Next project: a remote-controlled tracked lawn mower. The customer is a rental firm that hires to councils and contractors for road banks and dam faces, where nobody should be walking behind a mower. Renters are rough with machines. They'll run into stumps and stones, heave on any bar they can grab (allow 700 N upwards), and hose it down afterwards. A stump must not cost the firm an engine or motor. If the radio link drops, tracks and blade have to stop.

It should cut 550 mm wide at any height from 25 to 150 mm, set from the transmitter. It has to climb, descend and cross 40 degree banks, do at least 2.5 km/h, and obey an operator 100 m away. A shift is four hours, far from any socket; stops of a few minutes are fine. The electrics should be 24 V, because that's what their chargers and spares are. It must pass a 1,050 mm gate, stand on a 1,200 mm trailer bed, go under 600 mm guard rails and weigh no more than 170 kg, or their ramps and winches won't cope. Guarding follows ISO 5395.

We'd build 600 a year, and I want the build cost at or under 2,000 dollars. It'll be made in our own sheet-metal and welding shop. We have no press for large panels, and our deburring tumbler takes nothing longer than 300 mm, so edges on bigger parts cost us machine time. Show me a layout and tell me where it's tight.

**Design reasoning**

## What the bank asks of the machine

At the 170 kg limit, a 40° climb needs 170 × 9.81 × sin 40° = 1,072 N of pull. Crossing the bank sets the width. A rubber track can twist under its outer edge, so I take the tipping line at the wheels' outer rims, 406 mm from the middle. The mower then tips sideways only if its centre of gravity is above 406 / tan 40° = 484 mm.

The other load cases are 110 N m peak at each sprocket, 12.5 N m at the blade, a stump, and 700 N upwards on any bar within reach.

## Power and layout

| Choice | Taken | Rejected, and why |
|---|---|---|
| Blade power | 196 cc petrol engine, 3.6 kW | Battery: 3.2 kW × 4 h = 12.8 kWh. At about 150 dollars a kWh that is nearly the whole cost aim |
| Engine place | On the deck, driving the blade directly | On the frame: less to lift, but the blade belt must follow 160 mm of deck travel |
| Track motors | Brushed 24 V gearmotors without encoders | Servo drives hold a line better but cost more; the operator can trim drift |
| Motor position | 60 mm above the sprocket axis | On the axis, the motor's underside is at 180 mm and stops the deck at a 140 mm cut |
| Deck | Bent channel with welded end walls | Drawn shell: needs a large press |

The engine also drives a 1,000 W generator by belt. Pulleys of 112 and 63 mm turn 2,800 rpm into 4,980 rpm. Two 12 V, 20 Ah batteries in series carry the peaks.

## Tracks that hold on the slope

Nine teeth at 60 mm pitch give a pitch radius of 9 × 60 / 2π = 85.9 mm. The climb takes 1,072 × 0.0859 / 2 = 46 N m a side. The gearmotors are rated at 55 N m, which leaves 9 N m for rolling resistance. That covers 2 × 9 / 0.0859 = 210 N, or 16% of the load on the bank. At 3,000 rpm and 32:1 the mower does 3.0 km/h. The 4 N m spring brake on each motor holds 4 × 32 = 128 N m at the sprocket.

The track wraps only 68° of the sprocket, about 1.7 links. The tooth flanks are therefore steep, so that friction keeps the bars down.

Three wheels a side run on sealed 6204 bearings. The end axles slide in slots and are set by eye bolts on both sides of the wheel. A second 4 mm plate doubles the side plate behind each gearmotor.

## Lifting deck and engine together

Four bell cranks form two parallelograms, so the deck stays level. Link rods join front to rear, and a crossbar keeps left and right in step. Arms of 150 mm swing from 50° below horizontal to 17° above, which gives cuts from about 21 to 180 mm.

The deck with engine and generator is about 43 kg (estimate). Its moment is never above 422 N × 0.150 m = 63 N m. The actuators' shortest lever is 71 mm, so the pair needs at most 890 N and has 2,000 N. With the deck fully up, 700 N on the crossbar adds 60 N m, and each actuator then holds about 800 N. Their lead screws lock themselves.

The crossbar is 22 × 2.5 mm tube. Taken as simply supported over 520 mm, it sees 700 × 520 / 4 = 91,000 N mm on 673 mm³, or 135 MPa against 235. The 30 × 50 × 2 mm front tube sees 700 × 556 / 4 = 97,300 N mm on about 3,900 mm³, or 25 MPa.

## Surviving a stump

A keyed hub drives the blade through two soft 4 mm pins at 26 mm radius. They shear at about 2 × 12.6 mm² × 400 MPa × 26 mm = 260 N m. Clamp friction adds roughly 90 N m. At 350 N m the 22.2 mm crankshaft sees 350,000 / 2,148 = 163 MPa, keyway neglected; I take it to bear 620 N m, so the pins go first. If a stump stalls a track, its motor is held to 60 A; how long it bears that has to be worked out.

Skirts and rear wall reach 10 mm below the blade; the standard asks for 3. Grass enters under the front wall, behind a slit rubber curtain.

## Pieces, materials and processes

| Family | Material | Process and what it asks |
|---|---|---|
| Side plates, beams, lugs, tray | S235 | Laser, some bent; welded, then coated |
| Rails, front tube, crossbar | S235 tube | Sawn; closed rails need a vent |
| Cranks, drop plates | S235, 8 mm | Laser; small enough to tumble |
| Deck, walls, belt housing | S235, 3 and 4 mm | Laser and bend; like side plates, beams, tray and box cover too long to tumble, so exposed edges are to be broken by machine (not in the model yet) |
| Box and generator covers | DC01, 2 and 1.5 mm | Laser and bend |
| Wheels | Cast iron | Sand cast with 3° draft and cored bore; seats turned |
| Sprockets | C45 | Laser, hardened |
| Hubs, axles, pins, sleeves, engine pulley | C45 | Turned, zinc plated |
| Wheel spacers, generator pulley | 11SMnPb30 | Turned, zinc plated |
| Link rods | 42CrMo4, quenched and tempered | Threaded; zinc-flake coated, as plating can embrittle steel this hard |
| Blade | 42CrMo4 | Laser, bent, hardened, ground |
| Curtain | EPDM | Steel-rule die |
| Board carrier | 5052-H32 | Laser |

At 600 mowers a year none of the sheet parts needs its own press tool. The 3,600 wheels a year do justify a casting pattern.

Bought: tracks, gearmotors, actuators, engine, generator, batteries, bearings, bushes, clevises, belt, switchgear and fasteners.

## Stopping, and leads to a moving deck

One stop loop runs through the main switch and a latching stop button. It alone feeds the contactor, the brakes, the starter solenoid and the ignition relay. A broken lead in this loop therefore does the same as the button: drives off, brakes on, ignition earthed. The receiver's failsafe must command the same state. The aerial sits on the sloping panel, facing the operator, because the steel box would screen it inside.

Leads to the deck and the left actuator leave the box by split glands and arch over, so they flex instead of pulling. The generator's lead is tied upright at its cover.

## Assembly and service

1. Weld and coat frame, deck and front lift.
2. Fit gearmotors, sprockets and wheels; lever the tracks on with the end wheels slid in, then tension them.
3. Hang the deck, then pin the rods and actuators.
4. Fit and wire the box, and close its cover on sponge seals.
5. Build engine, generator and belt on the belt housing at the bench, and lower the unit onto the deck.
6. Fit belt guard, hub and blade from below; tie the leads.

For a new belt, the blade, hub and guard come off below and the generator's cover above, and the generator swings in by 20 mm. Its bolts are tightened from above.

## Check against the brief

| Target | Verdict |
|---|---|
| 550 mm cut | Met: the ends of the cutting edges run on a 551.3 mm circle. A blade 1 mm shorter at each end would cut only 549.3 |
| 25 to 150 mm height | Met: 21 to 180 |
| 40° across | Met for static tipping: even with the deck fully up, only the top of the engine rises above the 484 mm limit. Sideways grip and engine lubrication to be tested; the engine maker must first give a tilt limit, and below 40° another engine is needed |
| 40° up and down | Torque met for the slope alone; rolling resistance to be measured, and the gearing lowered if it tops 210 N. Nose-up tipping margin too thin. Grip, and engine lubrication at that tilt, to be tested |
| 2.5 km/h | Met: 3.0 at rated motor speed |
| 100 m, stop on lost signal | To be tested |
| Four-hour shift | To be tested: at full power and about 0.5 l/kWh the tank lasts 1.2 / (3.6 × 0.5) = 0.67 h, or 40 minutes |
| 24 V | Met |
| 1,050 mm gate | Met: 924 |
| 1,200 mm bed | Met: 1,043 at the lowest cut, where the deck sits furthest forward |
| 600 mm rails | Met: 517 with the deck fully up |
| 170 kg | 145 estimated; to be weighed |
| 700 N on any bar | Met by calculation for crossbar, front tube, actuators and link rods. A heave at the middle of a 10 mm link rod gives 700 × 321 / 4 / 98 mm³ = about 570 MPa. At the inner end of its thread, 69.5 mm from the pin, it gives 700 × 69.5 × 251.5 / 321 / 53.3 mm³ = about 715 MPa. That would bend free-cutting steel; the rods' 42CrMo4 yields at 900 |
| Stump | To be tested |
| Hosing down | To be tested; the fan grilles are the weak point and need splash hoods first |
| ISO 5395 | Skirt depth met; blade brake missing. The front opening, thrown objects and, with the brake, blade stopping time to be tested |
| 2,000 dollars | Not costed; the parts list must be priced before release. Brushed drives, the small battery and sheet parts without press tools serve it |

Trade-offs I accept, save where a change is named:

- Nose-up, I estimate that it tips at 46 to 48°, so 40° is the most for an uphill start. A hard start, or brakes snapping on as it backs down, can tip it, so skids behind the tracks must catch it; their reach and height have to be worked out, so that they don't ground at the foot of the bank and lift the tracks.
- The blade coasts to a stop; it has no brake. It needs a spring-applied flywheel brake that goes on whenever the ignition is earthed, sized for the stopping time in ISO 5395.
- The cut ends 187 mm inside the track edge, so it can't trim along a wall.
- At full output the generator takes about a third of the engine's power from the blade.
- With all drives at their rating the motors draw 66 A and the generator gives 36, so a long climb drains the battery. This stays open: if the average draw over a shift, still to be worked out, tops 36 A, a larger generator or battery is needed.
- The short sprocket wrap may let a slack track jump at peak torque. On a bank it could then run away, so a keeper outside each track must hold the bars on the teeth, tested at the brakes' 128 N m.

The model that follows doesn't have the blade brake, skids, track keepers and splash hoods yet. All four must be worked out and fitted before release, and tested: the hoods by hosing, the rest on a bank. Mass and outer sizes must be checked again with them.

design.py (build123d, millimetres) builds the pieces and their assembly, and ends with product, the parts list, where each made piece names the folder of its shop programs. Its other words: bodies: what moves as one, the first standing still; joins: how the copies of a body hold; joints: a tree, each at 0 in the pose drawn; loops: pins that close a linkage; couples: gears, screws, belts and cables; rolls: how it runs on the floor; cables: drawn only; order: each copy with the way it comes from, and how far; show: about six seconds of the product at work; along: threaded on before the wire is fixed; yearly: how many are made in a year; spec: the ratings, loads, sizes and flows of such a product; drives: what moves each axis. Part 1 of 4:

FILE: design.py
"""Remote-controlled tracked lawn mower: petrol engine, 550 mm blade, 24 V track drives and deck lift.

x to the right, y forward (the control box is at the rear), z up. Copy 1 of a pair is the left one.
"""

from functools import cache
from math import acos, atan2, cos, degrees, hypot, pi, radians, sin, tan

from build123d import *


SIDES = (-1, 1)
UP, DOWN, FORE, AFT, RIGHT, LEFT = (0, 0, 1), (0, 0, -1), (0, 1, 0), (0, -1, 0), (1, 0, 0), (-1, 0, 0)
BASE = (Align.CENTER, Align.CENTER, Align.MIN)
HANG = (Align.CENTER, Align.CENTER, Align.MAX)
CLEAR = {4: 4.5, 6: 6.6, 8: 9, 10: 11}  # ISO 273 clearance holes
PITCH = {4: 0.7, 6: 1, 8: 1.25, 10: 1.5}  # ISO metric coarse threads
EDGE = 0.5  # lead-in chamfer of turned pieces
EDGE_BREAK = 0.3  # on cut edges that a hand meets: small pieces are tumbled, those too large for that are chamfered
SLIP, CUT_PLAY = 0.03, 0.5  # on the diameter: a keyed bore over its bought shaft; a laser-cut hole over what it takes
CLINCH_HOLE, CLINCH_SHANK, CLINCH_D, CLINCH_H = 8.7, 0.9, 11, 4  # self-clinching nut M6

# Frame
PLATE = 4
SIDE_IN = 308
SIDE_OUT = SIDE_IN + PLATE
SIDE_FRONT, SIDE_REAR = 298, -345
RAIL_W, RAIL_H, TUBE_WALL, TUBE_R = 30, 60, 2, 3
RAIL_TOP, RAIL_REAR, RAIL_FRONT = 282, -90, 466
RAIL_X, RAIL_Z = SIDE_IN - RAIL_W / 2, RAIL_TOP - RAIL_H / 2
RAIL_IN = SIDE_IN - RAIL_W
STUB_FRONT = -210
CAP_T, VENT_D = 3, 5
PLUG_WELD_AT, PLUG_WELD_D = (-272, 242), 8
FRONT_TUBE_H, FRONT_HOLE_X, FRONT_HOLE_D = 50, 155, 9

# Undercarriage; the track is a 140 x 60 x 32 rubber track
TRACK_X, TRACK_W, TRACK_PITCH, TRACK_LINKS = 392, 140, 60, 32
CARCASS, CORD_DEPTH, TREAD_H, GUIDE_H = 12, 5, 10, 16
WINDOW_L, WINDOW_W = 34, 14
WHEEL_D, WHEEL_W, WHEEL_RIM, WHEEL_WEB = 136, 28, 10, 10
WHEEL_HUB_D, WHEEL_HUB_W, WHEEL_BORE, WHEEL_DRAFT = 64, 40, 41, 3
AXLE_Z = WHEEL_D / 2 + CARCASS + TREAD_H
BEAM_Y, WHEEL_SPAN, AXLE_TRAVEL = 66, 341, 18
WHEEL_YS = (BEAM_Y - WHEEL_SPAN, BEAM_Y, BEAM_Y + WHEEL_SPAN)
BEAM_OUT, BEAM_TOP, BEAM_BOTTOM, BEAM_HALF = 438, 135, 60, 380
BEAM_IN = BEAM_OUT - PLATE
BEAM_TOP_HALF, BEAM_NOTCH, BEAM_NOTCH_W = 340, 258, 70
BEAM_SLOT_L, BEAM_SLOT_W = 160, 42
WEB_SPAN = 150
AXLE_BOLT, TENSION_SPAN, TENSION_L = 8, 232, 140
TENSION_LUG_W, TENSION_LUG_H, TENSION_LUG_T = 23, 36, 8
EYE_D, EYE_T = 18, 9  # DIN 444 LB M8
THICK_WASHER_D, THICK_WASHER_T = {8: 21, 10: 25}, 4  # DIN 7349
TENSION_SPACER_D, TENSION_SPACER_T = 25, 8  # gives a spanner room at the nuts
TENSION_OFF = TENSION_SPACER_T + EYE_T / 2
INNER_LUG_W, INNER_LUG_H, INNER_LUG_TAB = 15, 50, 7  # the inner tensioners lie flat on the side plate, 10 clear of the deck
TENSION_WINDOW_L = 108  # room for their nuts and a spanner
BEARING_BORE, BEARING_D, BEARING_W = 20, 47, 14  # 6204
AXLE_D, AXLE_THREAD, AXLE_DRILLED = 25, 18, 23
SHIM_D, SHIM_T = 28, 1  # DIN 988; 0.5 or 1.5 where the welded beam is narrow or wide
AXLE_SHOULDER = TRACK_X - WHEEL_HUB_W / 2 - SIDE_OUT
AXLE_L = BEAM_IN - SIDE_OUT - 1.5  # short of the beam, so that the bolt clamps the inner rings
AXLE_SEAT = BEARING_BORE - 0.02  # g6, for a standing inner ring
BEARING_SEAT = BEARING_D - 0.02  # N7, for a turning outer ring; a shoulder holds it endwise
SEAT_DEPTHS = (BEARING_W + 0.2, BEARING_W)  # the outboard seat is deeper, so that clamping the inner rings doesn't load the balls
SPACER_D, SPACER_BORE = AXLE_D + 2, BEARING_BORE + 0.25
MID_SPACER_L = WHEEL_HUB_W - 2 * BEARING_W
END_SPACER_L = BEAM_IN - TRACK_X - WHEEL_HUB_W / 2 - SHIM_T

# Track drives
SPROCKET_Y, SPROCKET_Z, TEETH, SPROCKET_T = -150, 232, 9, 10
SPROCKET_PITCH_R = TEETH * TRACK_PITCH / (2 * pi)
SPROCKET_ROOT_R = SPROCKET_PITCH_R - CORD_DEPTH
TOOTH_H, TOOTH_ROOT_W, TOOTH_TIP_W = 13, 30, 24  # flanks so steep that friction keeps the bars down on them
SPROCKET_WINDOW_D, SPROCKET_WINDOW_R = 26, 56
HUB_D, HUB_FLANGE_D, HUB_FLANGE_T, HUB_PCD = 36, 74, 10, 58
OUTPUT_D, OUTPUT_SHOULDER, KEY_W, KEY_L, KEY_SEAT, KEY_HUB = 20, 39, 6, 36, 3.5, 2.8  # DIN 6885 key 6 x 6
HUB_X = SIDE_OUT + OUTPUT_SHOULDER
HUB_L, HUB_BORE = TRACK_X + SPROCKET_T / 2 - HUB_X, OUTPUT_D + SLIP
MOTOR_RISE, MOTOR_D, MOTOR_RING_D = 60, 101, 104
MOTOR_RING, MOTOR_CAN, MOTOR_CAP = 16, 83, 19
CASE_R, CASE_LOBE_R, CASE_T, GEAR_RATIO = 66, 13, 36, 32
CASE_BOLTS = [(s * u, v) for s in SIDES for u, v in ((46, -28), (20, -50))]
MOTOR_PLATE_L, MOTOR_PLATE_H, MOTOR_PLATE_DROP = 160, 95, 14  # doubles the side plate under the track's pull

# Deck lift; places on a crank are (y, z) from its pivot
PIVOT_Z, PIVOT_FRONT, PIVOT_REAR = 255, 389, 68
CRANK_X, CRANK_T, CRANK_HUB_R, CRANK_EYE_R = 264, 8, 19, 15
CRANK_IN, CRANK_OUT = CRANK_X - CRANK_T / 2, CRANK_X + CRANK_T / 2
LEVER = (0, 90)
BAR = (36, 119)
ARM_L, ARM_DROP = 150, 10
ARM = (-ARM_L * cos(radians(ARM_DROP)), -ARM_L * sin(radians(ARM_DROP)))
BAR_D, BAR_HOLE, BAR_WALL, BAR_L, BAR_EYE_R, PLUG_T = 22, 22.4, 2.5, 638, 17, 3
DROP_X, DROP_TAIL = 310, (12, 56)
BUSH_BORE, BUSH_D = 16, 18  # wrapped bush 16 x 18 x 8
END_PLAY, PIVOT_PLAY = 0.5, 1.5  # on each side: of a pin in its fork; of the pivots between frame, lift and deck, which are welded apart
SLEEVE_D, SLEEVE_FLANGE_D, SLEEVE_FLANGE_T = BUSH_BORE - 0.08, 25, 3
SLEEVE_BORE, HANGER_BORE = 10.5, 8.5
SLEEVE_L = CRANK_T + 2 * PIVOT_PLAY
BOSS_D, BOSS_HOLE, BOSS_THREAD = 20, 20.25, 20
BOSS_L = SIDE_IN - CRANK_OUT - PIVOT_PLAY
PIN_HOLE, PIN_HEAD_D, PIN_HEAD_T, PIN_TIP = 10, 16, 3, 3
PIN_D = PIN_HOLE - 0.1
CLIP_GROOVE, CLIP_D, CLIP_T, CLIP_GROOVE_W = 8, 16, 1, 1.1  # DIN 6799 8
CLEVIS_W, CLEVIS_SLOT, CLEVIS_THROAT, CLEVIS_L = 20, 10, 40, 60  # DIN 71752 G10 x 40
ROD_D, ROD_L, ROD_THREAD = 10, 232, 25  # the thread ends close to the jam nut, where a heave on the rod bends it least
ACTUATOR_X, ACTUATOR_FOOT = 295, (126, 314)
ACTUATOR_W, ACTUATOR_EYE_W, ACTUATOR_MOTOR_RISE, RAM_D = 36, 12, 40, 20
ACTUATOR_CLOSED, ACTUATOR_STROKE = 205, 100  # between its limit switches the cut height runs from 20 to 180
ACTUATOR_HEAD = (PIVOT_FRONT + LEVER[0], PIVOT_Z + LEVER[1])
ACTUATOR_L = hypot(ACTUATOR_HEAD[0] - ACTUATOR_FOOT[0], ACTUATOR_HEAD[1] - ACTUATOR_FOOT[1])
ACTUATOR_TILT = degrees(atan2(ACTUATOR_HEAD[1] - ACTUATOR_FOOT[1], ACTUATOR_HEAD[0] - ACTUATOR_FOOT[0]))
FORK_HALF = ACTUATOR_EYE_W / 2 + END_PLAY + PLATE
SHORT_GRIP = 2 * FORK_HALF + END_PLAY
LONG_GRIP = DROP_X + CRANK_T / 2 - CRANK_X + CLEVIS_W / 2 + END_PLAY

# Deck, as set for a cut height of 110
CUT_HEIGHT, DECK_T, DECK_TOP, DECK_SHOULDER = 110, 3, 150, 15  # fully raised it stays 11 under the front tube
DECK_SKIRT = DECK_TOP - CUT_HEIGHT + 10  # skirts and rear wall reach 10 below the blade; ISO 5395 asks for 3
BLADE_D, BLADE_GAP, BLADE_W, BLADE_T = 550, 5, 60, 4
BLADE_EDGE_L, BLADE_BEVEL, BLADE_LAND = 100, 25, 0.5
WING_L, WING_W, WING_ANGLE, WING_ROOT = 70, 22, 30, 32
RELIEF_L, RELIEF_DEPTH, RELIEF_R = 24, 12, 10  # the round relief inboard of each wing
DECK_HALF = BLADE_D / 2 + BLADE_GAP + DECK_T
DECK_REAR, DECK_FRONT = -275, 470
HATCH_Y, HATCH_W, HATCH_L = -54, 204, 384  # belt, pulleys and the bolts of engine and generator are reached through it
GUARD_T, GUARD_W, GUARD_L, GUARD_HOLE = 2, 264, 408, 46
GUARD_BOLTS = [(s * 120, HATCH_Y + v) for s in SIDES for v in (-180, 0, 180)]
LIP_H, MOUTH_W = 26, 516  # the grass comes in under the front wall
CURTAIN_W, CURTAIN_T, CURTAIN_H, CURTAIN_SLIT, CURTAIN_PITCH, STRIP_T, STRIP_H = 520, 3, 48, 26, 65, 2, 20
CURTAIN_BOLTS, CURTAIN_BOLT_DROP = (-234, -78, 78, 234), 15
DECK_LUG_R, DECK_LUG_FOOT = 17, 48
DECK_LUG_X = CRANK_IN - PIVOT_PLAY - CRANK_T / 2
DECK_LUG_H = PIVOT_Z + ARM[1] - DECK_TOP
HOUSING_H, HOUSING_HALF, HOUSING_FLANGE, HOUSING_REAR, HOUSING_FRONT = 45, 138, 34, -268, 156
HOUSING_TOP = DECK_TOP + HOUSING_H
HOUSING_BOLT_X, HOUSING_BOLT_YS = 158, (-200, -50, 120)
ENGINE_Y, ENGINE_PCD, ENGINE_HOLE = 22, 203, 60  # vertical-shaft engine foot: 3 x M8 on a 203 circle
CRANKSHAFT_D, CRANKSHAFT_KEY, CRANKSHAFT_KEY_L, CRANKSHAFT_SHOULDER, CRANKSHAFT_L = 22.2, 4.76, 56, 5, 75  # 7/8 in shaft, 3/16 in key
BLADE_BOLT_D, BLADE_BOLT_L = 9.525, 38  # 3/8-24 UNF
GENERATOR_Y, GENERATOR_D, GENERATOR_H, GENERATOR_EAR, GENERATOR_EAR_T = -205, 120, 140, 82, 10
GENERATOR_SHAFT_D, GENERATOR_KEY, GENERATOR_KEY_L, TERMINAL_BOX = 15, 5, 20, 12
GENERATOR_SWING = 14  # each way: 20 in to fit the belt, 20 out to take it up
WASHER_D, WASHER_T = 16, 1.6  # ISO 7089 M8
BELT_DROP, BELT_H, BELT_ABOVE = 21, 6, 2  # ISO 4183 section Z
GROOVE_DEPTH, GROOVE_PITCH_W, PULLEY_W = 9, 8.5, 16  # ISO 4183 section Z
ENGINE_PULLEY, GENERATOR_PULLEY = 112, 63  # pitch diameters
GROOVE_ANGLE = {ENGINE_PULLEY: 38, GENERATOR_PULLEY: 34}
ENGINE_BORE, GENERATOR_BORE = CRANKSHAFT_D + SLIP, GENERATOR_SHAFT_D + SLIP
PULLEY_Z = HOUSING_TOP - BELT_DROP - PULLEY_W / 2
ENGINE_PULLEY_HUB, ENGINE_PULLEY_L = 40, HOUSING_TOP - CRANKSHAFT_SHOULDER - PULLEY_Z
GENERATOR_PULLEY_HUB, GENERATOR_PULLEY_L, SET_SCREW_Z = 34, 28, 22
ADAPTER_D, ADAPTER_FLANGE_D, ADAPTER_FLANGE_T = 40, 68, 10
DRIVE_PIN_D, DRIVE_PIN_R = 4, 26  # soft shear pins: on a stump the blade slips at 350 N m, and the crankshaft bears 620
DRIVE_PIN_HOLE = DRIVE_PIN_D - 0.03
BLADE_HOLE, BLADE_WASHER_L, BLADE_WASHER_W = 10, 70, 40  # the washer also shuts the drive pins in
ADAPTER_Z = CUT_HEIGHT + BLADE_T
ADAPTER_L = PULLEY_Z - ADAPTER_Z
HOOD_T, HOOD_TOP, HOOD_FRONT, HOOD_REAR, HOOD_BOTTOM = 1.5, 373, -137, -295, 169
HOOD_SCREW_YS, HOOD_SCREW_Z = (-240, -160), 178
HOOD_CABLE, HOOD_CABLE_D, GROMMET_BORE, GROMMET_RIM = (GENERATOR_Y, 264), 40, 34, 2  # so wide that the generator's lead bends in through it
LEAD_BEND = 35  # of that lead, where it lies still
TERMINAL_Z, TIE_Z, TIE_SLOT_L = HOOD_CABLE[1] + GROMMET_BORE / 2 - 1 - LEAD_BEND, 294, 8  # its terminal box, and its tie above the grommet
HOOD_SLOTS, HOOD_SLOT_PITCH, HOOD_SLOT_W, HOOD_SLOT_L, HOOD_SLOT_Z = 9, 15, 6, 80, 238  # cooling slots
FILLER_CAP, FILLER_CAP_D, TANK_TOP = (-98, -115), 57, 207  # from the crankshaft and the engine foot
TANK_RECESS_AT, TANK_RECESS_L, TANK_RECESS_W, TANK_RECESS_X = (51, 181), 58, 18, 123  # in the right flank of the shroud
FILTER_SEAM, SEAM_W = 110, 1.5  # where the air filter's lid meets its box
TIE_W, TIE_T, TIE_HEAD = 4.8, 1.2, 6

# Control box; places in its side view are (y, z)
COVER_T, TRAY_T, BOX_LEAN, BOX_PROUD, COVER_GAP = 2, 3, 4, 2, 1
BOX_TOP, BOX_FRONT, BOX_BROW, BOX_CREASE, BOX_BOTTOM = 395, -316, -414, (-510, 293), 146
COVER_LIP, COVER_SCREWS, COVER_SCREW_Z, LIP_SCREW_Z = 28, (-270, 0, 270), 172, 378
LIP_SCREWS = COVER_SCREWS[::2]  # a key reaches them past the generator cover at any cut height
LEDGE_W, LEDGE_T, SEAL_W, SEAL_T, SEAL_SQUEEZE = 12, 2, 8, 5, 1.5  # under each end of the cover; a gutter is left outside the seal
FLOOR_Z, TRAY_FLANGE_TOP = 150, 188
PANEL_SLOPE = degrees(atan2(BOX_TOP - BOX_CREASE[1], BOX_BROW - BOX_CREASE[0]))
PANEL_ROW, PANEL_FIRST, PANEL_PITCH, METER_X = 70, -121, 85, -216
ROCKER_X, LAMP_X, START_X, STOP_X, AERIAL_X = (PANEL_FIRST + k * PANEL_PITCH for k in range(5))
PANEL_HOLE, METER_HOLE, ROCKER_HOLE = 22 + CUT_PLAY, (61, 29), (22, 34)  # IEC 60947-5-1 22 mm holes
FAN_AT, FAN_SIZE, FAN_T, FAN_HOLES, FAN_D = (-419, 243), 92, 25, 82.5, 86  # 92 mm fan
GRILLE_T, GRILLE_SEAT = 6, 4
BREAKER_AT = (-405, 337)  # on the right; the charging socket stands opposite
GLAND_Z = 350
GLANDS = {"left actuator": -287, "ignition": -245, "left motor": -203, "right motor": 180, "generator": 216, "right actuator": 290}
HARNESS_X = 253
BATTERY_L, BATTERY_W, BATTERY_H, BATTERY_X, BATTERY_Y = 181, 77, 167, -88, -370  # 12 V 20 Ah blocks
PAN_T, PAN_H, PAD_T, PAD_SQUEEZE, BATTERY_PLAY = 2, 28, 10, 3, 2
BUFFER_L, BUFFER_W, BUFFER_T = 36, 16, 3  # foam that takes up the scatter of the battery cases
STRAP_T, STRAP_W, STRAP_FOOT, STRAP_Y = 3, 40, 20, BATTERY_Y + 10  # clear of the terminals
BATTERY_Z = FLOOR_Z + PAN_T + PAD_T - PAD_SQUEEZE
STRAP_HALF = BATTERY_L + BATTERY_PLAY + STRAP_T
STRAP_TOP = BATTERY_Z + BATTERY_H + STRAP_T - FLOOR_Z
STRAP_SCREW = BATTERY_L + 16
BOARD_AT, BOARD_L, BOARD_W, BOARD_T, STANDOFF_H, STANDOFF_D = (207, -406), 170, 136, 1.6, 10, 4.2
BOARD_HOLES = [(u, v) for u in (-80, -27, 27, 80) for v in (-63, 63)] + [(-80, 4), (80, 4)]
SOCKETS = {  # the board's terminals and plugs, from its middle
    "plus": (-70, -25), "minus": (-70, -45), "left motor": (-54, 53), "right motor": (0, 53), "left actuator": (54, 56), "right actuator": (54, 48),
    "brakes": (77, -23), "fan": (77, -35), "starter": (77, -46), "ignition": (62, -60), "receiver": (-42, -60), "contactor": (-56, -60), "start": (-14, -60),
    "stop loop": (0, -59), "lamp": (14, -60), "meter": (40, -60)}
CARRIER_T, CARRIER_L, CARRIER_W = 6, 176, 166  # it is the bridges' heat sink, and passes their heat to the floor of the box
CARRIER_SCREWS = [(u, v) for u in (-54, 54) for v in (-75, 75)]
THERMAL_PAD_AT, THERMAL_PAD_L, THERMAL_PAD_W, THERMAL_PAD_T = (-27, 31), 108, 30, 5  # under both track bridges, squeezed by 1
BOARD_Z = FLOOR_Z + STANDOFF_H
GEAR_Y, RELAY_XS, FUSE_XS, RECEIVER_X, GEAR_EAR, GEAR_FOOT_T = -452, (-245, 31), (-153, -61), 97, 33, 2  # switchgear behind the batteries
LABEL_T = 0.3
LABEL_ROW, INSTRUCTIONS_AT, TOP_LABEL_Y, CAUTION_X, WARNING_XS = 103, (163, 233), -367, -262, (211, 275)
WARNING_W, WARNING_L, BROW_LABEL_TOP, BROW_LABEL_WRAP = 63, 88, 91, 22
SIDE_LABEL_AT, HOOD_LABEL_AT = (-355, 335), (48, -215)
TAG_W, TAG_L, TAG_T, TAG_HOLE, TAG_HOLE_DROP, TAG_UP = 68, 125, 1, 6, 9, 122
STRING_D, STRING_LOOP = 2, 42


# ---------------------------------------------------------------- helpers


def toward(point, way, x_dir=None):
    """The place whose z axis points that way."""
    return Location(Plane(point, x_dir=x_dir or (FORE if abs(way[0]) > 0.9 else RIGHT), z_dir=way))


def outward(side, x, y, z):
    """z points out of that side of the mower, y up."""
    return toward((side * x, y, z), (side, 0, 0), (0, side, 0))


def inward(side, x, y, z):
    return toward((side * x, y, z), (-side, 0, 0), (0, -side, 0))


def polar(r, angle):
    return (r * cos(radians(angle)), r * sin(radians(angle)))


def outline(*corners):
    """A face through corners (u, v) or (u, v, radius)."""
    points = [Vector(c[0], c[1]) for c in corners]
    ends, edges = [], []
    for k, corner in enumerate(corners):
        here, r = points[k], corner[2] if len(corner) > 2 else 0
        back, on = (points[k - 1] - here).normalized(), (points[(k + 1) % len(points)] - here).normalized()
        half = acos(back.dot(on)) / 2
        ends.append((here + back * r / tan(half), here + on * r / tan(half)))
        if r:
            edges.append(Edge.make_three_point_arc(ends[k][0], here + (back + on).normalized() * (r / sin(half) - r), ends[k][1]))
    edges += [Edge.make_line(ends[k - 1][1], ends[k][0]) for k in range(len(ends)) if (ends[k - 1][1] - ends[k][0]).length > 1e-6]
    face = Face(Wire(edges))
    return face if face.normal_at().Z > 0 else -face


def folded(points, t, r):
    """The section of a bent sheet: its left face runs through the points, and r is the inner bend radius."""
    points = [Vector(*p) for p in points]
    ways = [(b - a).normalized() for a, b in zip(points, points[1:])]
    left, right = [], []
    for p, a, b in zip(points, [ways[0], *ways], [*ways, ways[-1]]):
        across = Vector(a.Y + b.Y, -a.X - b.X) * (t / (1 + a.dot(b)))
        turn = a.cross(b).Z
        radii = (0, 0) if abs(turn) < 1e-9 else (r, r + t) if turn > 0 else (r + t, r)
        left.append((p.X, p.Y, radii[0]))
        right.append((p.X + across.X, p.Y + across.Y, radii[1]))
    return outline(*left, *right[::-1])


def runs(circles):
    """For each circle (u, v, r), taken anticlockwise, the direction of the outward normal of the straight that leaves it."""
    return [degrees(atan2(b[1] - a[1], b[0] - a[0]) - acos((a[2] - b[2]) / hypot(b[0] - a[0], b[1] - a[1]))) for a, b in zip(circles, [*circles[1:], circles[0]])]


def loop(*circles):
    """The edges of a band drawn tight round circles (u, v, r), anticlockwise, from the first straight on."""
    normals, edges = runs(circles), []
    on = lambda c, angle: Vector(c[0], c[1]) + Vector(*polar(c[2], angle))
    for k, (circle, normal) in enumerate(zip(circles, normals)):
        after, next_normal = circles[(k + 1) % len(circles)], normals[(k + 1) % len(circles)]
        edges.append(Edge.make_line(on(circle, normal), on(after, normal)))
        edges.append(Edge.make_three_point_arc(on(after, normal), on(after, normal + (next_normal - normal) % 360 / 2), on(after, next_normal)))
    return edges


def hull(*circles):
    return Face(Wire(loop(*circles)))


def turned(*corners):
    """The half section of a turned piece, through corners (diameter, z) or (diameter, z, radius)."""
    return Plane.XZ * outline(*[(c[0] / 2, *c[1:]) for c in corners])


def leaning(y, z_at, z):
    """The y at height z of a box wall that passes through (y, z_at)."""
    return y + (z_at - z) * tan(radians(BOX_LEAN))


WALL_Y = BOX_FRONT - COVER_T / cos(radians(BOX_LEAN))  # the tray's front face, at the height of the box top
FORWARD_LEAN, REARWARD_LEAN = (0, cos(radians(BOX_LEAN)), sin(radians(BOX_LEAN))), (0, -cos(radians(BOX_LEAN)), -sin(radians(BOX_LEAN)))
ALONG_LEAN = (0, -sin(radians(BOX_LEAN)), cos(radians(BOX_LEAN)))
PANEL_NORMAL = (0, -sin(radians(PANEL_SLOPE)), cos(radians(PANEL_SLOPE)))


def on_wall(x, z, out=0):
    """On the front wall of the box, z pointing forward."""
    return toward((x, leaning(WALL_Y, BOX_TOP, z), z), FORWARD_LEAN, LEFT) * Pos(0, 0, out)


def on_back(x, z, out=0):
    """On the lower face of the cover, z pointing rearward."""
    return toward((x, leaning(*BOX_CREASE, z), z), REARWARD_LEAN) * Pos(0, 0, out)


def on_panel(x, down=PANEL_ROW, out=0):
    """On the sloping face of the cover, so far down from its brow."""
    return toward((x, BOX_BROW, BOX_TOP), PANEL_NORMAL) * Pos(0, -down, out)


FLIP = Rot(180, 0, 0)

# ---------------------------------------------------------------- frame


def side_plate(right):
    """The right one carries fan and breaker; the left one carries the charging socket and is tapped M4 for its grille."""
    nose, nose_r = BEAM_Y + BEAM_HALF, (BEAM_TOP - BEAM_BOTTOM) / 2
    top, crease_y = BOX_TOP + BOX_PROUD, BOX_CREASE[0] - BOX_PROUD
    with BuildPart() as plate:
        with BuildSketch(Plane.YZ):
            add(outline(
                (BOX_FRONT, top, 4), (-240, RAIL_TOP, 10), (SIDE_FRONT, RAIL_TOP, 3), (SIDE_FRONT, 190, 60), (nose - 70, BEAM_TOP, 30),
                (nose, BEAM_TOP, nose_r), (nose, BEAM_BOTTOM, nose_r), (SIDE_REAR, BEAM_BOTTOM, 8), (SIDE_REAR - 12, 108, 6),
                (leaning(crease_y, BOX_CREASE[1], BOX_BOTTOM - 4), BOX_BOTTOM - 4, 4), (crease_y, BOX_CREASE[1] + 1, 6), (BOX_BROW - 1, top, 6)))
            with Locations((SPROCKET_Y, SPROCKET_Z + MOTOR_RISE)):
                Circle(MOTOR_RING_D / 2 + 2, mode=Mode.SUBTRACT)
            with Locations(*[(SPROCKET_Y + u, SPROCKET_Z + v) for u, v in CASE_BOLTS]):
                Circle(CLEAR[8] / 2, mode=Mode.SUBTRACT)
            with Locations((PIVOT_REAR, PIVOT_Z)):
                Circle(CLEAR[10] / 2, mode=Mode.SUBTRACT)
            with Locations((BEAM_Y, AXLE_Z)):
                Circle(CLEAR[AXLE_BOLT] / 2, mode=Mode.SUBTRACT)
                with GridLocations(2 * WHEEL_SPAN, 0, 2, 1):
                    SlotCenterToCenter(2 * AXLE_TRAVEL, CLEAR[AXLE_BOLT], mode=Mode.SUBTRACT)
                with GridLocations(2 * TENSION_SPAN, 0, 2, 1):
                    RectangleRounded(TENSION_WINDOW_L, TENSION_LUG_H, 6, mode=Mode.SUBTRACT)
            with Locations(PLUG_WELD_AT):
                Circle(PLUG_WELD_D / 2, mode=Mode.SUBTRACT)
            with Locations(FAN_AT):
                Circle(FAN_D / 2, mode=Mode.SUBTRACT)
                with GridLocations(FAN_HOLES, FAN_HOLES, 2, 2):
                    Circle((CLEAR[4] if right else 4) / 2, mode=Mode.SUBTRACT)
            with Locations(BREAKER_AT):
                Circle(PANEL_HOLE / 2, mode=Mode.SUBTRACT)
        extrude(amount=PLATE)
    return plate.part


def make_left_side_plate():
    return side_plate(False)


def make_right_side_plate():
    return side_plate(True)


def make_motor_plate():
    """Origin: the gearmotor's shaft."""
    with BuildPart() as plate:
        with BuildSketch():
            with Locations((0, -MOTOR_PLATE_DROP - MOTOR_PLATE_H / 2)):
                RectangleRounded(MOTOR_PLATE_L, MOTOR_PLATE_H, 10)
            with Locations(*CASE_BOLTS):
                Circle(CLEAR[8] / 2, mode=Mode.SUBTRACT)
        extrude(amount=PLATE)
    return plate.part


def box_tube(w, h):
    with BuildSketch() as section:
        RectangleRounded(w, h, TUBE_R)
        RectangleRounded(w - 2 * TUBE_WALL, h - 2 * TUBE_WALL, TUBE_R - TUBE_WALL, mode=Mode.SUBTRACT)
    return section.sketch


def make_rail():
    with BuildPart() as rail:
        extrude(Plane.XZ.offset(-RAIL_FRONT) * box_tube(RAIL_W, RAIL_H), RAIL_FRONT - RAIL_REAR)
        with Locations(*[(0, y, PIVOT_Z - RAIL_Z) for y in (PIVOT_REAR, PIVOT_FRONT)]):
            Cylinder(BOSS_HOLE / 2, RAIL_W, rotation=(0, 90, 0), mode=Mode.SUBTRACT)
        with Locations((0, RAIL_REAR + RAIL_W, -RAIL_H / 2)):
            Cylinder(VENT_D / 2, 4 * TUBE_WALL, mode=Mode.SUBTRACT)  # vent and drain
    return rail.part


STUB_REAR = leaning(WALL_Y, BOX_TOP, RAIL_Z)


def make_rail_stub():
    with BuildPart() as stub:
        extrude(Plane.XZ.offset(-STUB_FRONT) * box_tube(RAIL_W, RAIL_H), STUB_FRONT - STUB_REAR + RAIL_H)
        split(bisect_by=Plane((0, STUB_REAR, 0), z_dir=FORWARD_LEAN))
        with Locations((0, STUB_FRONT - RAIL_W, -RAIL_H / 2)):
            Cylinder(VENT_D / 2, 4 * TUBE_WALL, mode=Mode.SUBTRACT)  # vent and drain
    return stub.part


def make_front_tube():
    with BuildPart() as tube:
        extrude(Plane.YZ * box_tube(RAIL_W, FRONT_TUBE_H), RAIL_IN, both=True)
        with GridLocations(2 * FRONT_HOLE_X, 0, 2, 1):
            Cylinder(FRONT_HOLE_D / 2, FRONT_TUBE_H, mode=Mode.SUBTRACT)
    return tube.part


def make_rail_cap():
    with BuildPart() as cap:
        with BuildSketch():
            RectangleRounded(RAIL_W, RAIL_H, TUBE_R)
        extrude(amount=CAP_T)
    return cap.part


def sleeve_section(d, bore, length):
    return turned((bore, EDGE), (bore + 2 * EDGE, 0), (d - 2 * EDGE, 0), (d, EDGE), (d, length - EDGE), (d - 2 * EDGE, length), (bore + 2 * EDGE, length), (bore, length - EDGE))


def make_pivot_boss():
    with BuildPart() as boss:
        revolve(sleeve_section(BOSS_D, SLEEVE_BORE, BOSS_L))
    return boss.part


def make_rear_pivot_boss():
    """Tapped M10 at z = 0: the track runs past outside, so its bolt comes from inside."""
    with BuildPart() as boss:
        revolve(sleeve_section(BOSS_D, 10, BOSS_L))
        with Locations((0, 0, BOSS_L)):
            Hole(SLEEVE_BORE / 2, BOSS_L - BOSS_THREAD)
    return boss.part


def make_track_beam():
    """Origin: on the side plate, under the beam's middle."""
    wide, high, wheel = BEAM_OUT - SIDE_OUT, BEAM_TOP - BEAM_BOTTOM, TRACK_X - SIDE_OUT
    leg_top = BEAM_TOP - 3 * PLATE
    with BuildPart() as beam:
        extrude(Plane.XZ * folded([(0, BEAM_TOP), (wide, BEAM_TOP), (wide, BEAM_TOP - high)], PLATE, PLATE), BEAM_TOP_HALF, both=True)
        with BuildSketch(Plane.YZ.offset(wide - PLATE)):
            with Locations((0, (leg_top + BEAM_BOTTOM) / 2)):
                SlotOverall(2 * BEAM_HALF, leg_top - BEAM_BOTTOM)
        extrude(amount=PLATE)
        with BuildSketch(Plane.YZ.offset(wide - PLATE)):
            with Locations((0, AXLE_Z)):
                Circle(CLEAR[AXLE_BOLT] / 2)
                with GridLocations(2 * WHEEL_SPAN, 0, 2, 1):
                    SlotCenterToCenter(2 * AXLE_TRAVEL, CLEAR[AXLE_BOLT])
        extrude(amount=PLATE, mode=Mode.SUBTRACT)
        with BuildSketch(Plane.XY.offset(BEAM_TOP)):
            with Locations((wheel - 3, 0)):
                SlotOverall(BEAM_SLOT_L, BEAM_SLOT_W, rotation=90)
            with Locations((wheel - 3, -BEAM_TOP_HALF), (wheel - 3, BEAM_TOP_HALF)):
                RectangleRounded(BEAM_NOTCH_W - 4, 2 * (BEAM_TOP_HALF - BEAM_NOTCH), 12)
        extrude(amount=-PLATE, mode=Mode.SUBTRACT)
    return beam.part


def make_beam_web():
    wide, top, clip = BEAM_IN - SIDE_OUT, BEAM_TOP - PLATE, 2 * PLATE
    with BuildPart() as web:
        extrude(outline((0, BEAM_BOTTOM + 5), (wide, BEAM_BOTTOM + 5), (wide, top - clip), (wide - clip, top), (clip, top), (0, top - clip)), PLATE)
    return web.part


def make_tension_lug():
    with BuildPart() as lug:
        with BuildSketch():
            add(outline((-TENSION_LUG_H / 2, 0), (TENSION_LUG_H / 2, 0), (TENSION_LUG_H / 2, TENSION_LUG_W, 8), (-TENSION_LUG_H / 2, TENSION_LUG_W, 8)))
            with Locations((0, TENSION_OFF)):
                Circle(CLEAR[AXLE_BOLT] / 2, mode=Mode.SUBTRACT)
        extrude(amount=TENSION_LUG_T)
    return lug.part


def make_inner_tension_lug():
    """It bridges the window in the side plate."""
    half = [((TENSION_LUG_H - CUT_PLAY) / 2, -INNER_LUG_TAB, 2), ((TENSION_LUG_H - CUT_PLAY) / 2, 0), (INNER_LUG_H / 2, 0), (INNER_LUG_H / 2, INNER_LUG_W, 12)]
    with BuildPart() as lug:
        with BuildSketch():
            add(outline(*half, *[(-c[0], *c[1:]) for c in reversed(half)]))
            with Locations((0, EYE_T / 2)):
                Circle(CLEAR[AXLE_BOLT] / 2, mode=Mode.SUBTRACT)
        extrude(amount=TENSION_LUG_T)
    return lug.part


def make_tension_spacer():
    with BuildPart() as spacer:
        Cylinder(TENSION_SPACER_D / 2, TENSION_SPACER_T, align=BASE)
        Hole(CLEAR[AXLE_BOLT] / 2, TENSION_SPACER_T)
    return spacer.part


def make_actuator_lug():
    """Origin: the pin."""
    foot, r = RAIL_TOP - ACTUATOR_FOOT[1], 12
    with BuildPart() as lug:
        with BuildSketch(Plane.YZ):
            add(hull((0, 0, r), (-60, foot - r, r), (0, foot - r, r)))
            with Locations((0, foot)):
                Rectangle(200, 4 * r, align=(Align.CENTER, Align.MAX), mode=Mode.SUBTRACT)
            Circle(PIN_HOLE / 2, mode=Mode.SUBTRACT)
        extrude(amount=PLATE / 2, both=True)
    return lug.part


# ---------------------------------------------------------------- running gear


def wheel_section(rim_d, hub_w, bore):
    """The upper half of the cast shape, from the rim's top corner in to the bore."""
    slope, rim_in = 2 * tan(radians(WHEEL_DRAFT)), WHEEL_D - 2 * WHEEL_RIM
    return [(rim_d, WHEEL_W / 2), (rim_in, WHEEL_W / 2, 2), (rim_in - slope * (WHEEL_W - WHEEL_WEB) / 2, WHEEL_WEB / 2, 4),
            (WHEEL_HUB_D + slope * (WHEEL_HUB_W - WHEEL_WEB) / 2, WHEEL_WEB / 2, 4), (WHEEL_HUB_D - slope * (hub_w - WHEEL_HUB_W) / 2, hub_w / 2), (bore, hub_w / 2)]


def both_halves(upper):
    return [*upper, *[(c[0], -c[1], *c[2:]) for c in reversed(upper)]]


def make_wheel():
    face = WHEEL_HUB_W / 2
    with BuildPart() as wheel:
        revolve(turned(*both_halves([(WHEEL_D, WHEEL_W / 2 - 2), *wheel_section(WHEEL_D - 4, WHEEL_HUB_W, BEARING_SEAT + 2), (WHEEL_BORE, face - 1 - (BEARING_SEAT - WHEEL_BORE) / 2)])))
        for way, depth in zip((UP, DOWN), SEAT_DEPTHS):
            with Locations(toward(Vector(way) * face, way)):
                Hole(BEARING_SEAT / 2, depth)
    return wheel.part


def tapped_end(d, thread, drilled):
    """A blind tapped hole, from z = 0 down: (diameter, z) from its mouth to the drill's point."""
    core = d - PITCH[d]
    return [(d, 0), (d, -thread), (core, -thread), (core, -drilled), (0, -drilled - core / 2 / tan(radians(70)))]


def make_axle():
    hole = tapped_end(AXLE_BOLT, AXLE_THREAD, AXLE_DRILLED)
    with BuildPart() as axle:
        revolve(turned(
            *[(d, -z) for d, z in reversed(hole)], (AXLE_D - 2 * EDGE, 0), (AXLE_D, EDGE), (AXLE_D, AXLE_SHOULDER), (AXLE_SEAT, AXLE_SHOULDER),
            (AXLE_SEAT, AXLE_L - 1), (AXLE_SEAT - 2, AXLE_L), *[(d, AXLE_L + z) for d, z in hole]))
    return axle.part


def make_bearing_spacer():
    with BuildPart() as spacer:
        revolve(sleeve_section(SPACER_D, SPACER_BORE, MID_SPACER_L))
    return spacer.part


def make_axle_spacer():
    with BuildPart() as spacer:
        revolve(sleeve_section(SPACER_D, SPACER_BORE, END_SPACER_L))
    return spacer.part


def make_sprocket():
    """A gullet is at the top."""
    root = (SPROCKET_ROOT_R ** 2 - TOOTH_ROOT_W ** 2 / 4) ** 0.5 - 1
    tip = SPROCKET_ROOT_R + TOOTH_H
    with BuildPart() as sprocket:
        with BuildSketch() as sketch:
            Circle(SPROCKET_ROOT_R)
            with PolarLocations(0, TEETH, -90):
                add(outline((root, -TOOTH_ROOT_W / 2), (tip, -TOOTH_TIP_W / 2, 4), (tip, TOOTH_TIP_W / 2, 4), (root, TOOTH_ROOT_W / 2)))
            fillet([v for v in sketch.vertices() if hypot(v.X, v.Y) < SPROCKET_ROOT_R + EDGE], 2)
            Circle((HUB_D + CUT_PLAY) / 2, mode=Mode.SUBTRACT)
            with PolarLocations(HUB_PCD / 2, 4, 45):
                Circle(CLEAR[8] / 2, mode=Mode.SUBTRACT)
            with PolarLocations(SPROCKET_WINDOW_R, 4):
                Circle(SPROCKET_WINDOW_D / 2, mode=Mode.SUBTRACT)
        extrude(amount=SPROCKET_T)
    return sprocket.part


def keyway(bore, width, depth, length):
    """A broached keyway toward +x, from z = 0."""
    return Solid.make_box(bore / 2 + depth, width, length, Plane((0, -width / 2, 0)))


HUB_FLANGE_TOP = HUB_L - SPROCKET_T
HUB_FLANGE_BOTTOM = HUB_FLANGE_TOP - HUB_FLANGE_T


def make_sprocket_hub():
    with BuildPart() as hub:
        revolve(sleeve_section(HUB_D, HUB_BORE, HUB_L))
        with Locations((0, 0, HUB_FLANGE_BOTTOM)):
            add(Solid.revolve(sleeve_section(HUB_FLANGE_D, HUB_D - 4, HUB_FLANGE_T), 360, Axis.Z))
        add(keyway(OUTPUT_D, KEY_W, KEY_HUB, HUB_L), mode=Mode.SUBTRACT)
        with PolarLocations(HUB_PCD / 2, 4, 45):
            Hole(8 / 2, HUB_L)
    return hub.part


def track_circles(out):
    """Sprocket, rear wheel and front wheel as (y, z, r), so far outside the track's running face."""
    return [(SPROCKET_Y, SPROCKET_Z, SPROCKET_ROOT_R + out), (WHEEL_YS[0], AXLE_Z, WHEEL_D / 2 + out), (WHEEL_YS[2], AXLE_Z, WHEEL_D / 2 + out)]


def link_places(phase):
    """A place on the cords at each link: x across the track, z out of the loop. Phase 0 is a steel bar."""
    edges = loop(*track_circles(CORD_DEPTH))
    length = sum(e.length for e in edges)
    crown = length - SPROCKET_PITCH_R * radians(runs(track_circles(CORD_DEPTH))[0] % 360 - 90)
    places = []
    for k in range(TRACK_LINKS):
        s = (crown + (k + phase) * length / TRACK_LINKS) % length
        for edge in edges:
            if s <= edge.length:
                break
            s -= edge.length
        p, way = edge.position_at(s / edge.length), edge.tangent_at(s / edge.length)
        places.append(toward((0, p.X, p.Y), (0, way.Y, -way.X)))
    return places


def tread_block(side):
    """A T-shaped block of one tread row."""
    def plan(grow, z):
        a, b, c, d = 13 - grow / 2, TRACK_W / 2 - 2 + grow / 3, 32 - grow, 48 + grow
        corners = [(a, -8 - grow), (c + 3, -8 - grow), (c + 7, -4 - grow), (d - 4, -4 - grow), (d, -8 - grow), (b, -8 - grow), (b, 2 + grow), (d + 4, 4 + grow), (d - 2, 15 + grow), (c + 2, 15 + grow), (c - 4, 4 + grow), (a, 2 + grow)]
        return Wire.make_polygon([(side * u, v, z) for u, v in corners])
    face = CARCASS - CORD_DEPTH
    return Solid.make_loft([plan(5, face - 4), plan(0, face + TREAD_H)], ruled=True)


def make_track():
    inner = WHEEL_W / 2 + 0.3
    guides = [Solid.make_loft([Wire.make_polygon([(s * u, v, z) for u, v in ((inner + lean, -half), (inner + wide, -half), (inner + wide, half), (inner + lean, half))])
                               for z, half, lean, wide in ((0, 13, 0, 13), (-CORD_DEPTH - GUIDE_H, 6, 3, 10))], ruled=True) for s in SIDES]
    with BuildPart() as track:
        with BuildSketch(Plane.YZ):
            add(hull(*track_circles(CARCASS)))
            add(hull(*track_circles(0)), mode=Mode.SUBTRACT)
        extrude(amount=TRACK_W / 2, both=True)
        with Locations(*link_places(0.5)):
            Box(WINDOW_W, WINDOW_L, 2 * CARCASS, mode=Mode.SUBTRACT)
            add(tread_block(-1))
        with Locations(*link_places(0)):
            add([tread_block(1), *guides])
    return track.part


# Gearmotor: origin on the output shaft at the side plate's outer face, z outward, the motor above
GEAR_FROM, GEAR_TO, GEAR_R, PINION_R = 17, 27, 52, 7
MOTOR_BACK = -MOTOR_RING - MOTOR_CAN


def make_gear_case():
    with BuildPart() as case:
        extrude(hull((0, 0, CASE_R), (0, MOTOR_RISE, CASE_LOBE_R)), CASE_T)
        fillet(case.edges().group_by(Axis.Z)[-1], 5)
        Cylinder(24, OUTPUT_SHOULDER - 1, align=BASE)
        with Locations((0, MOTOR_RISE, -MOTOR_RING)):
            Cylinder(MOTOR_RING_D / 2, MOTOR_RING + 3, align=BASE)
            Cylinder(6.05, MOTOR_RING + GEAR_TO, align=BASE, mode=Mode.SUBTRACT)
        with Locations((0, 0, GEAR_FROM - 1)):
            Cylinder(GEAR_R + 1, GEAR_TO - GEAR_FROM + 2, align=BASE, mode=Mode.SUBTRACT)
            with Locations((0, MOTOR_RISE)):
                Cylinder(PINION_R + 2, GEAR_TO - GEAR_FROM + 2, align=BASE, mode=Mode.SUBTRACT)
        with Locations((0, 0, 8)):
            Cylinder(12.55, OUTPUT_SHOULDER, align=BASE, mode=Mode.SUBTRACT)
        with Locations(*CASE_BOLTS):
            Cylinder(8 / 2, 14, align=BASE, mode=Mode.SUBTRACT)
    return case.part


def make_gear_output():
    end = OUTPUT_SHOULDER + HUB_L - 1
    with BuildPart() as output:
        revolve(turned((0, 9), (25, 9), (25, GEAR_FROM), (2 * GEAR_R, GEAR_FROM), (2 * GEAR_R, GEAR_TO), (25, GEAR_TO), (25, OUTPUT_SHOULDER), (OUTPUT_D, OUTPUT_SHOULDER),
                       (OUTPUT_D, end - 1), (OUTPUT_D - 2, end), *[(d, end + z) for d, z in tapped_end(10, 23, 27)]))
        with BuildSketch(Plane.YZ.offset(OUTPUT_D / 2 - KEY_SEAT)):
            with Locations((0, OUTPUT_SHOULDER + HUB_L / 2)):
                SlotOverall(KEY_L, KEY_W, rotation=90)
        extrude(amount=KEY_W, mode=Mode.SUBTRACT)
    return output.part


def make_motor_stator():
    with BuildPart() as can:
        revolve(turned((92, 0), (MOTOR_D, 0), (MOTOR_D, MOTOR_CAN), (92, MOTOR_CAN), (92, 77), (72, 77), (72, 24), (92, 24)))
    return can.part


def make_motor_brake():
    """The rear end cap, with brushes and spring brake."""
    with BuildPart() as cap:
        revolve(turned((0, -MOTOR_CAP), (MOTOR_RING_D - 14, -MOTOR_CAP, 2), (MOTOR_RING_D - 12, -12), (MOTOR_RING_D, -12, 2), (MOTOR_RING_D, 0), (12.1, 0), (12.1, -13), (0, -13)))
        with Locations((0, 0, -MOTOR_CAP)):
            with PolarLocations(36, 4, 45):
                Cylinder(4, 2, align=HANG)
    return cap.part


def make_motor_rotor():
    top = GEAR_TO - MOTOR_BACK
    with BuildPart() as rotor:
        revolve(turned((0, -12), (12, -12), (12, 3), (30, 3), (30, 19), (58, 19), (70, 25), (70, 76), (58, 81), (12, 81),
                       (12, GEAR_FROM - MOTOR_BACK), (2 * PINION_R, GEAR_FROM - MOTOR_BACK), (2 * PINION_R, top), (0, top)))
    return rotor.part


# ---------------------------------------------------------------- deck lift


def crank(with_bar):
    """Origin: the pivot."""
    with BuildPart() as plate:
        with BuildSketch(Plane.YZ) as sketch:
            add(hull((0, 0, CRANK_HUB_R), (*LEVER, CRANK_EYE_R)))
            add(hull((0, 0, CRANK_HUB_R), (*ARM, CRANK_EYE_R)))
            fillet(sketch.vertices().sort_by_distance((-CRANK_HUB_R, CRANK_HUB_R))[0], 15)
            if with_bar:
                add(hull((*LEVER, CRANK_EYE_R), (*BAR, BAR_EYE_R)))
                with Locations(BAR):
                    Circle(BAR_HOLE / 2, mode=Mode.SUBTRACT)
            Circle(BUSH_D / 2, mode=Mode.SUBTRACT)
            with Locations(LEVER):
                Circle(PIN_HOLE / 2, mode=Mode.SUBTRACT)
            with Locations(ARM):
                Circle(8 / 2, mode=Mode.SUBTRACT)  # tapped M8
        extrude(amount=CRANK_T / 2, both=True)
    return plate.part


def make_front_crank():
    return crank(True)


def make_rear_crank():
    return crank(False)


def make_drop_plate():
    with BuildPart() as plate:
        with BuildSketch(Plane.YZ):
            add(hull((*BAR, BAR_EYE_R), (*LEVER, CRANK_EYE_R), (*DROP_TAIL, 12)))
            with Locations(BAR):
                Circle(BAR_HOLE / 2, mode=Mode.SUBTRACT)
            with Locations(LEVER):
                Circle(PIN_HOLE / 2, mode=Mode.SUBTRACT)
        extrude(amount=CRANK_T / 2, both=True)
    return plate.part


def make_crossbar():
    with BuildPart() as bar:
        with BuildSketch(Plane.YZ):
            Circle(BAR_D / 2)
            Circle(BAR_D / 2 - BAR_WALL, mode=Mode.SUBTRACT)
        extrude(amount=BAR_L / 2, both=True)
    return bar.part


def make_tube_plug():
    bore = BAR_D - 2 * BAR_WALL
    with BuildPart() as plug:
        revolve(turned((0, PLUG_T), (BAR_D + 2, PLUG_T, 2), (BAR_D + 2, 0), (bore + 0.6, 0), (bore + 0.6, -10), (bore - 1, -12), (bore - 4, -12), (bore - 4, 0), (0, 0)))
    return plug.part


def flanged_sleeve(bore):
    """Origin: under the flange; the journal points to -z."""
    with BuildPart() as sleeve:
        revolve(turned((bore, -SLEEVE_L), (SLEEVE_D - 2 * EDGE, -SLEEVE_L), (SLEEVE_D, EDGE - SLEEVE_L), (SLEEVE_D, 0), (SLEEVE_FLANGE_D, 0), (SLEEVE_FLANGE_D, SLEEVE_FLANGE_T), (bore, SLEEVE_FLANGE_T)))
    return sleeve.part


def make_pivot_sleeve():
    return flanged_sleeve(SLEEVE_BORE)


def make_hanger_sleeve():
    return flanged_sleeve(HANGER_BORE)


def pin(grip):
    """Origin: under the head; the shank points to -z."""
    end = -grip - CLIP_GROOVE_W - PIN_TIP
    with BuildPart() as part:
        revolve(turned((0, PIN_HEAD_T), (PIN_HEAD_D, PIN_HEAD_T), (PIN_HEAD_D, 0), (PIN_D, 0), (PIN_D, -grip), (CLIP_GROOVE, -grip), (CLIP_GROOVE, -grip - CLIP_GROOVE_W),
                       (PIN_D, -grip - CLIP_GROOVE_W), (PIN_D, end + 1), (PIN_D - 2, end), (0, end)))
    return part.part


def make_lever_pin():
    return pin(LONG_GRIP)


def make_clevis_pin():
    return pin(SHORT_GRIP)


def make_link_rod():
    with BuildPart() as rod:
        Cylinder(ROD_D / 2, ROD_L)
        chamfer(rod.edges().filter_by(GeomType.CIRCLE), 1)
    return rod.part

def make_clevis():
    """Origin: the pin, along x; the shank points to +z."""
    with BuildPart() as clevis:
        with BuildSketch(Plane.YZ):
            add(outline((-CLEVIS_W / 2, -12, 7), (CLEVIS_W / 2, -12, 7), (CLEVIS_W / 2, CLEVIS_THROAT + 5), (-CLEVIS_W / 2, CLEVIS_THROAT + 5)))
            Circle(PIN_HOLE / 2, mode=Mode.SUBTRACT)
        extrude(amount=CLEVIS_W / 2, both=True)
        with Locations((0, 0, CLEVIS_THROAT)):
            Box(CLEVIS_SLOT, CLEVIS_W, 2 * CLEVIS_THROAT, align=HANG, mode=Mode.SUBTRACT)
            Cylinder(9, CLEVIS_L - CLEVIS_THROAT, align=BASE)
            Cylinder(ROD_D / 2, CLEVIS_L - CLEVIS_THROAT, align=BASE, mode=Mode.SUBTRACT)
    return clevis.part


# Actuator: origin at the rear pin, the ram along +y, the motor above
GEARBOX_FROM, GEARBOX_TO, ACTUATOR_TUBE_TO, ACTUATOR_MOTOR_TO = 16, 50, 176, 128
ACTUATOR_SPIGOT = Plane.XZ.offset(-GEARBOX_TO) * Pos(0, ACTUATOR_MOTOR_RISE) * Circle(ACTUATOR_W / 2 - 2)  # centres the motor


def make_actuator_case():
    with BuildPart() as case:
        with BuildSketch(Plane.XZ.offset(-GEARBOX_TO)):
            with Locations((0, ACTUATOR_MOTOR_RISE / 2)):
                SlotCenterToCenter(ACTUATOR_MOTOR_RISE, ACTUATOR_W, rotation=90)
        extrude(amount=GEARBOX_TO - GEARBOX_FROM)
        fillet(case.edges().group_by(Axis.Y)[0], 4)
        with BuildSketch(Plane.XZ.offset(-ACTUATOR_TUBE_TO)):
            RectangleRounded(30, 36, 11)
        extrude(amount=ACTUATOR_TUBE_TO - GEARBOX_TO)
        with BuildSketch(Plane.XZ.offset(-ACTUATOR_TUBE_TO)):
            Circle(RAM_D / 2 + 0.05)
        extrude(amount=ACTUATOR_TUBE_TO - GEARBOX_TO + 8, mode=Mode.SUBTRACT)
        with BuildSketch(Plane.YZ):
            add(outline((-10, -10, 9), (GEARBOX_FROM, -10), (GEARBOX_FROM, 10), (-10, 10, 9)))
            Circle(PIN_HOLE / 2, mode=Mode.SUBTRACT)
        extrude(amount=ACTUATOR_EYE_W / 2, both=True)
        extrude(ACTUATOR_SPIGOT, -6)
    return case.part


def make_actuator_motor():
    with BuildPart() as motor:
        with BuildSketch(Plane.XZ.offset(-ACTUATOR_MOTOR_TO)):
            with Locations((0, ACTUATOR_MOTOR_RISE)):
                Circle(ACTUATOR_W / 2)
        extrude(amount=ACTUATOR_MOTOR_TO - GEARBOX_TO)
        fillet(motor.edges().group_by(Axis.Y)[-1], 4)
        extrude(ACTUATOR_SPIGOT, -6, mode=Mode.SUBTRACT)
    return motor.part


def make_actuator_ram():
    """Origin: the front pin."""
    with BuildPart() as ram:
        with BuildSketch(Plane.XZ.offset(-12)):
            Circle(RAM_D / 2)
        extrude(amount=ACTUATOR_CLOSED + 12 - GEARBOX_TO + 6)
        chamfer(ram.edges().group_by(Axis.Y)[-1], 2)
        Cylinder(PIN_HOLE / 2, RAM_D + 2, rotation=(0, 90, 0), mode=Mode.SUBTRACT)
    return ram.part


# ---------------------------------------------------------------- deck and cutter


def lip(y, way, top, height, t):
    """The side section of a flange bent down at y, on the end that faces that way, with its root on the flat."""
    points = [(y - way * 3 * t, top), (y, top), (y, top - height)]
    return Plane.YZ * folded(points[::way], t, t)


def deck_section(inset=0, radius=0):
    """Corners (x, z) from the left skirt's edge to the right one's, so far inside the deck's outer face."""
    slant = inset * tan(radians(45 / 2))
    half = [(DECK_HALF - DECK_SHOULDER - slant, -inset, radius), (DECK_HALF - inset, -DECK_SHOULDER - slant, radius), (DECK_HALF - inset, -DECK_SKIRT, 0)]
    return [*[(-x, z, r) for x, z, r in reversed(half)], *half]


def make_deck():
    """Origin: on the top face."""
    with BuildPart() as deck:
        extrude(Plane.XZ.offset(-DECK_FRONT) * folded([corner[:2] for corner in deck_section()], DECK_T, DECK_T), DECK_FRONT - DECK_REAR)
        with BuildSketch():
            with Locations((0, HATCH_Y)):
                RectangleRounded(HATCH_W, HATCH_L, 15)
            with Locations(*GUARD_BOLTS):
                Circle(CLINCH_HOLE / 2)
        extrude(amount=-DECK_T, mode=Mode.SUBTRACT)
        with Locations(*[(s * HOUSING_BOLT_X, y) for s in SIDES for y in HOUSING_BOLT_YS]):
            Hole(CLEAR[8] / 2, DECK_T)
    return deck.part


def make_deck_rear_wall():
    # It shuts the deck from skirt to skirt on the side where the operator stands
    with BuildPart() as wall:
        extrude(outline(*deck_section(DECK_T, DECK_T)), DECK_T)
    return wall.part


def make_deck_front_wall():
    # Its cheeks shut the corners beside the curtain
    mouth = [(MOUTH_W / 2, -DECK_SKIRT, 3), (MOUTH_W / 2, -LIP_H, 3)]
    with BuildPart() as wall:
        with BuildSketch():
            add(outline(*deck_section(DECK_T, DECK_T), *mouth, *[(-x, z, r) for x, z, r in reversed(mouth)]))
            with Locations(*[(x, -CURTAIN_BOLT_DROP) for x in CURTAIN_BOLTS]):
                Circle(CLEAR[6] / 2, mode=Mode.SUBTRACT)
        extrude(amount=DECK_T)
    return wall.part


def make_belt_guard():
    """Shuts the hatch against the cuttings."""
    with BuildPart() as guard:
        with BuildSketch():
            with Locations((0, HATCH_Y)):
                RectangleRounded(GUARD_W, GUARD_L, 12)
            with Locations((0, ENGINE_Y)):
                Circle(GUARD_HOLE / 2, mode=Mode.SUBTRACT)
            with Locations(*GUARD_BOLTS):
                Circle(CLEAR[6] / 2, mode=Mode.SUBTRACT)
        extrude(amount=GUARD_T)
    return guard.part


def make_deck_lug():
    """Origin: the pivot."""
    foot = DECK_LUG_FOOT / 2 - DECK_LUG_R
    with BuildPart() as lug:
        with BuildSketch(Plane.YZ):
            add(hull((0, 0, DECK_LUG_R), (-foot, -DECK_LUG_H - 5, DECK_LUG_R), (foot, -DECK_LUG_H - 5, DECK_LUG_R)))
            with Locations((0, -DECK_LUG_H)):
                Rectangle(2 * DECK_LUG_FOOT, DECK_LUG_FOOT, align=(Align.CENTER, Align.MAX), mode=Mode.SUBTRACT)
            Circle(BUSH_D / 2, mode=Mode.SUBTRACT)
        extrude(amount=CRANK_T / 2, both=True)
    return lug.part


ENGINE_BOLTS = [polar(ENGINE_PCD / 2, angle) for angle in (90, 210, 330)]


def make_belt_housing():
    """Origin: on the top face."""
    half = [(HOUSING_HALF, 0), (HOUSING_HALF, PLATE - HOUSING_H), (HOUSING_HALF + HOUSING_FLANGE, PLATE - HOUSING_H)]
    with BuildPart() as housing:
        section = folded([*[(-x, z) for x, z in reversed(half)], *half], PLATE, PLATE)
        extrude(Plane.XZ.offset(3 * PLATE - HOUSING_FRONT) * section, HOUSING_FRONT - HOUSING_REAR - 6 * PLATE)
        extrude(lip(HOUSING_FRONT, 1, 0, HOUSING_H - 1, PLATE), HOUSING_HALF - 3 * PLATE, both=True)
        extrude(lip(HOUSING_REAR, -1, 0, HOUSING_H - 1, PLATE), HOUSING_HALF - 3 * PLATE, both=True)
        with BuildSketch():
            with Locations((0, ENGINE_Y)):
                Circle(ENGINE_HOLE / 2)
                with Locations(*ENGINE_BOLTS):
                    Circle(CLEAR[8] / 2)
            with Locations((0, GENERATOR_Y)):
                SlotCenterToCenter(12, GENERATOR_PULLEY + 9, rotation=90)  # lets the pulley in, and its hub swing
            with Locations((-GENERATOR_EAR, GENERATOR_Y)):
                Rectangle(CLEAR[8], CLEAR[8])  # this and the slot hold the square necks of the generator bolts
                SlotArc(Edge.make_circle(2 * GENERATOR_EAR, start_angle=-GENERATOR_SWING, end_angle=GENERATOR_SWING), CLEAR[8])  # belt adjustment
            with Locations(*[(s * HOUSING_BOLT_X, y) for s in SIDES for y in HOUSING_BOLT_YS]):
                Circle(10 / 2)  # coarse series: four bends lie between the rows
        extrude(amount=-HOUSING_H, mode=Mode.SUBTRACT)
        with Locations(*[(s * HOUSING_HALF, y, HOOD_SCREW_Z - HOUSING_TOP) for s in SIDES for y in HOOD_SCREW_YS]):
            Cylinder(CLINCH_HOLE / 2, 2 * PLATE, rotation=(0, 90, 0), mode=Mode.SUBTRACT)
    return housing.part
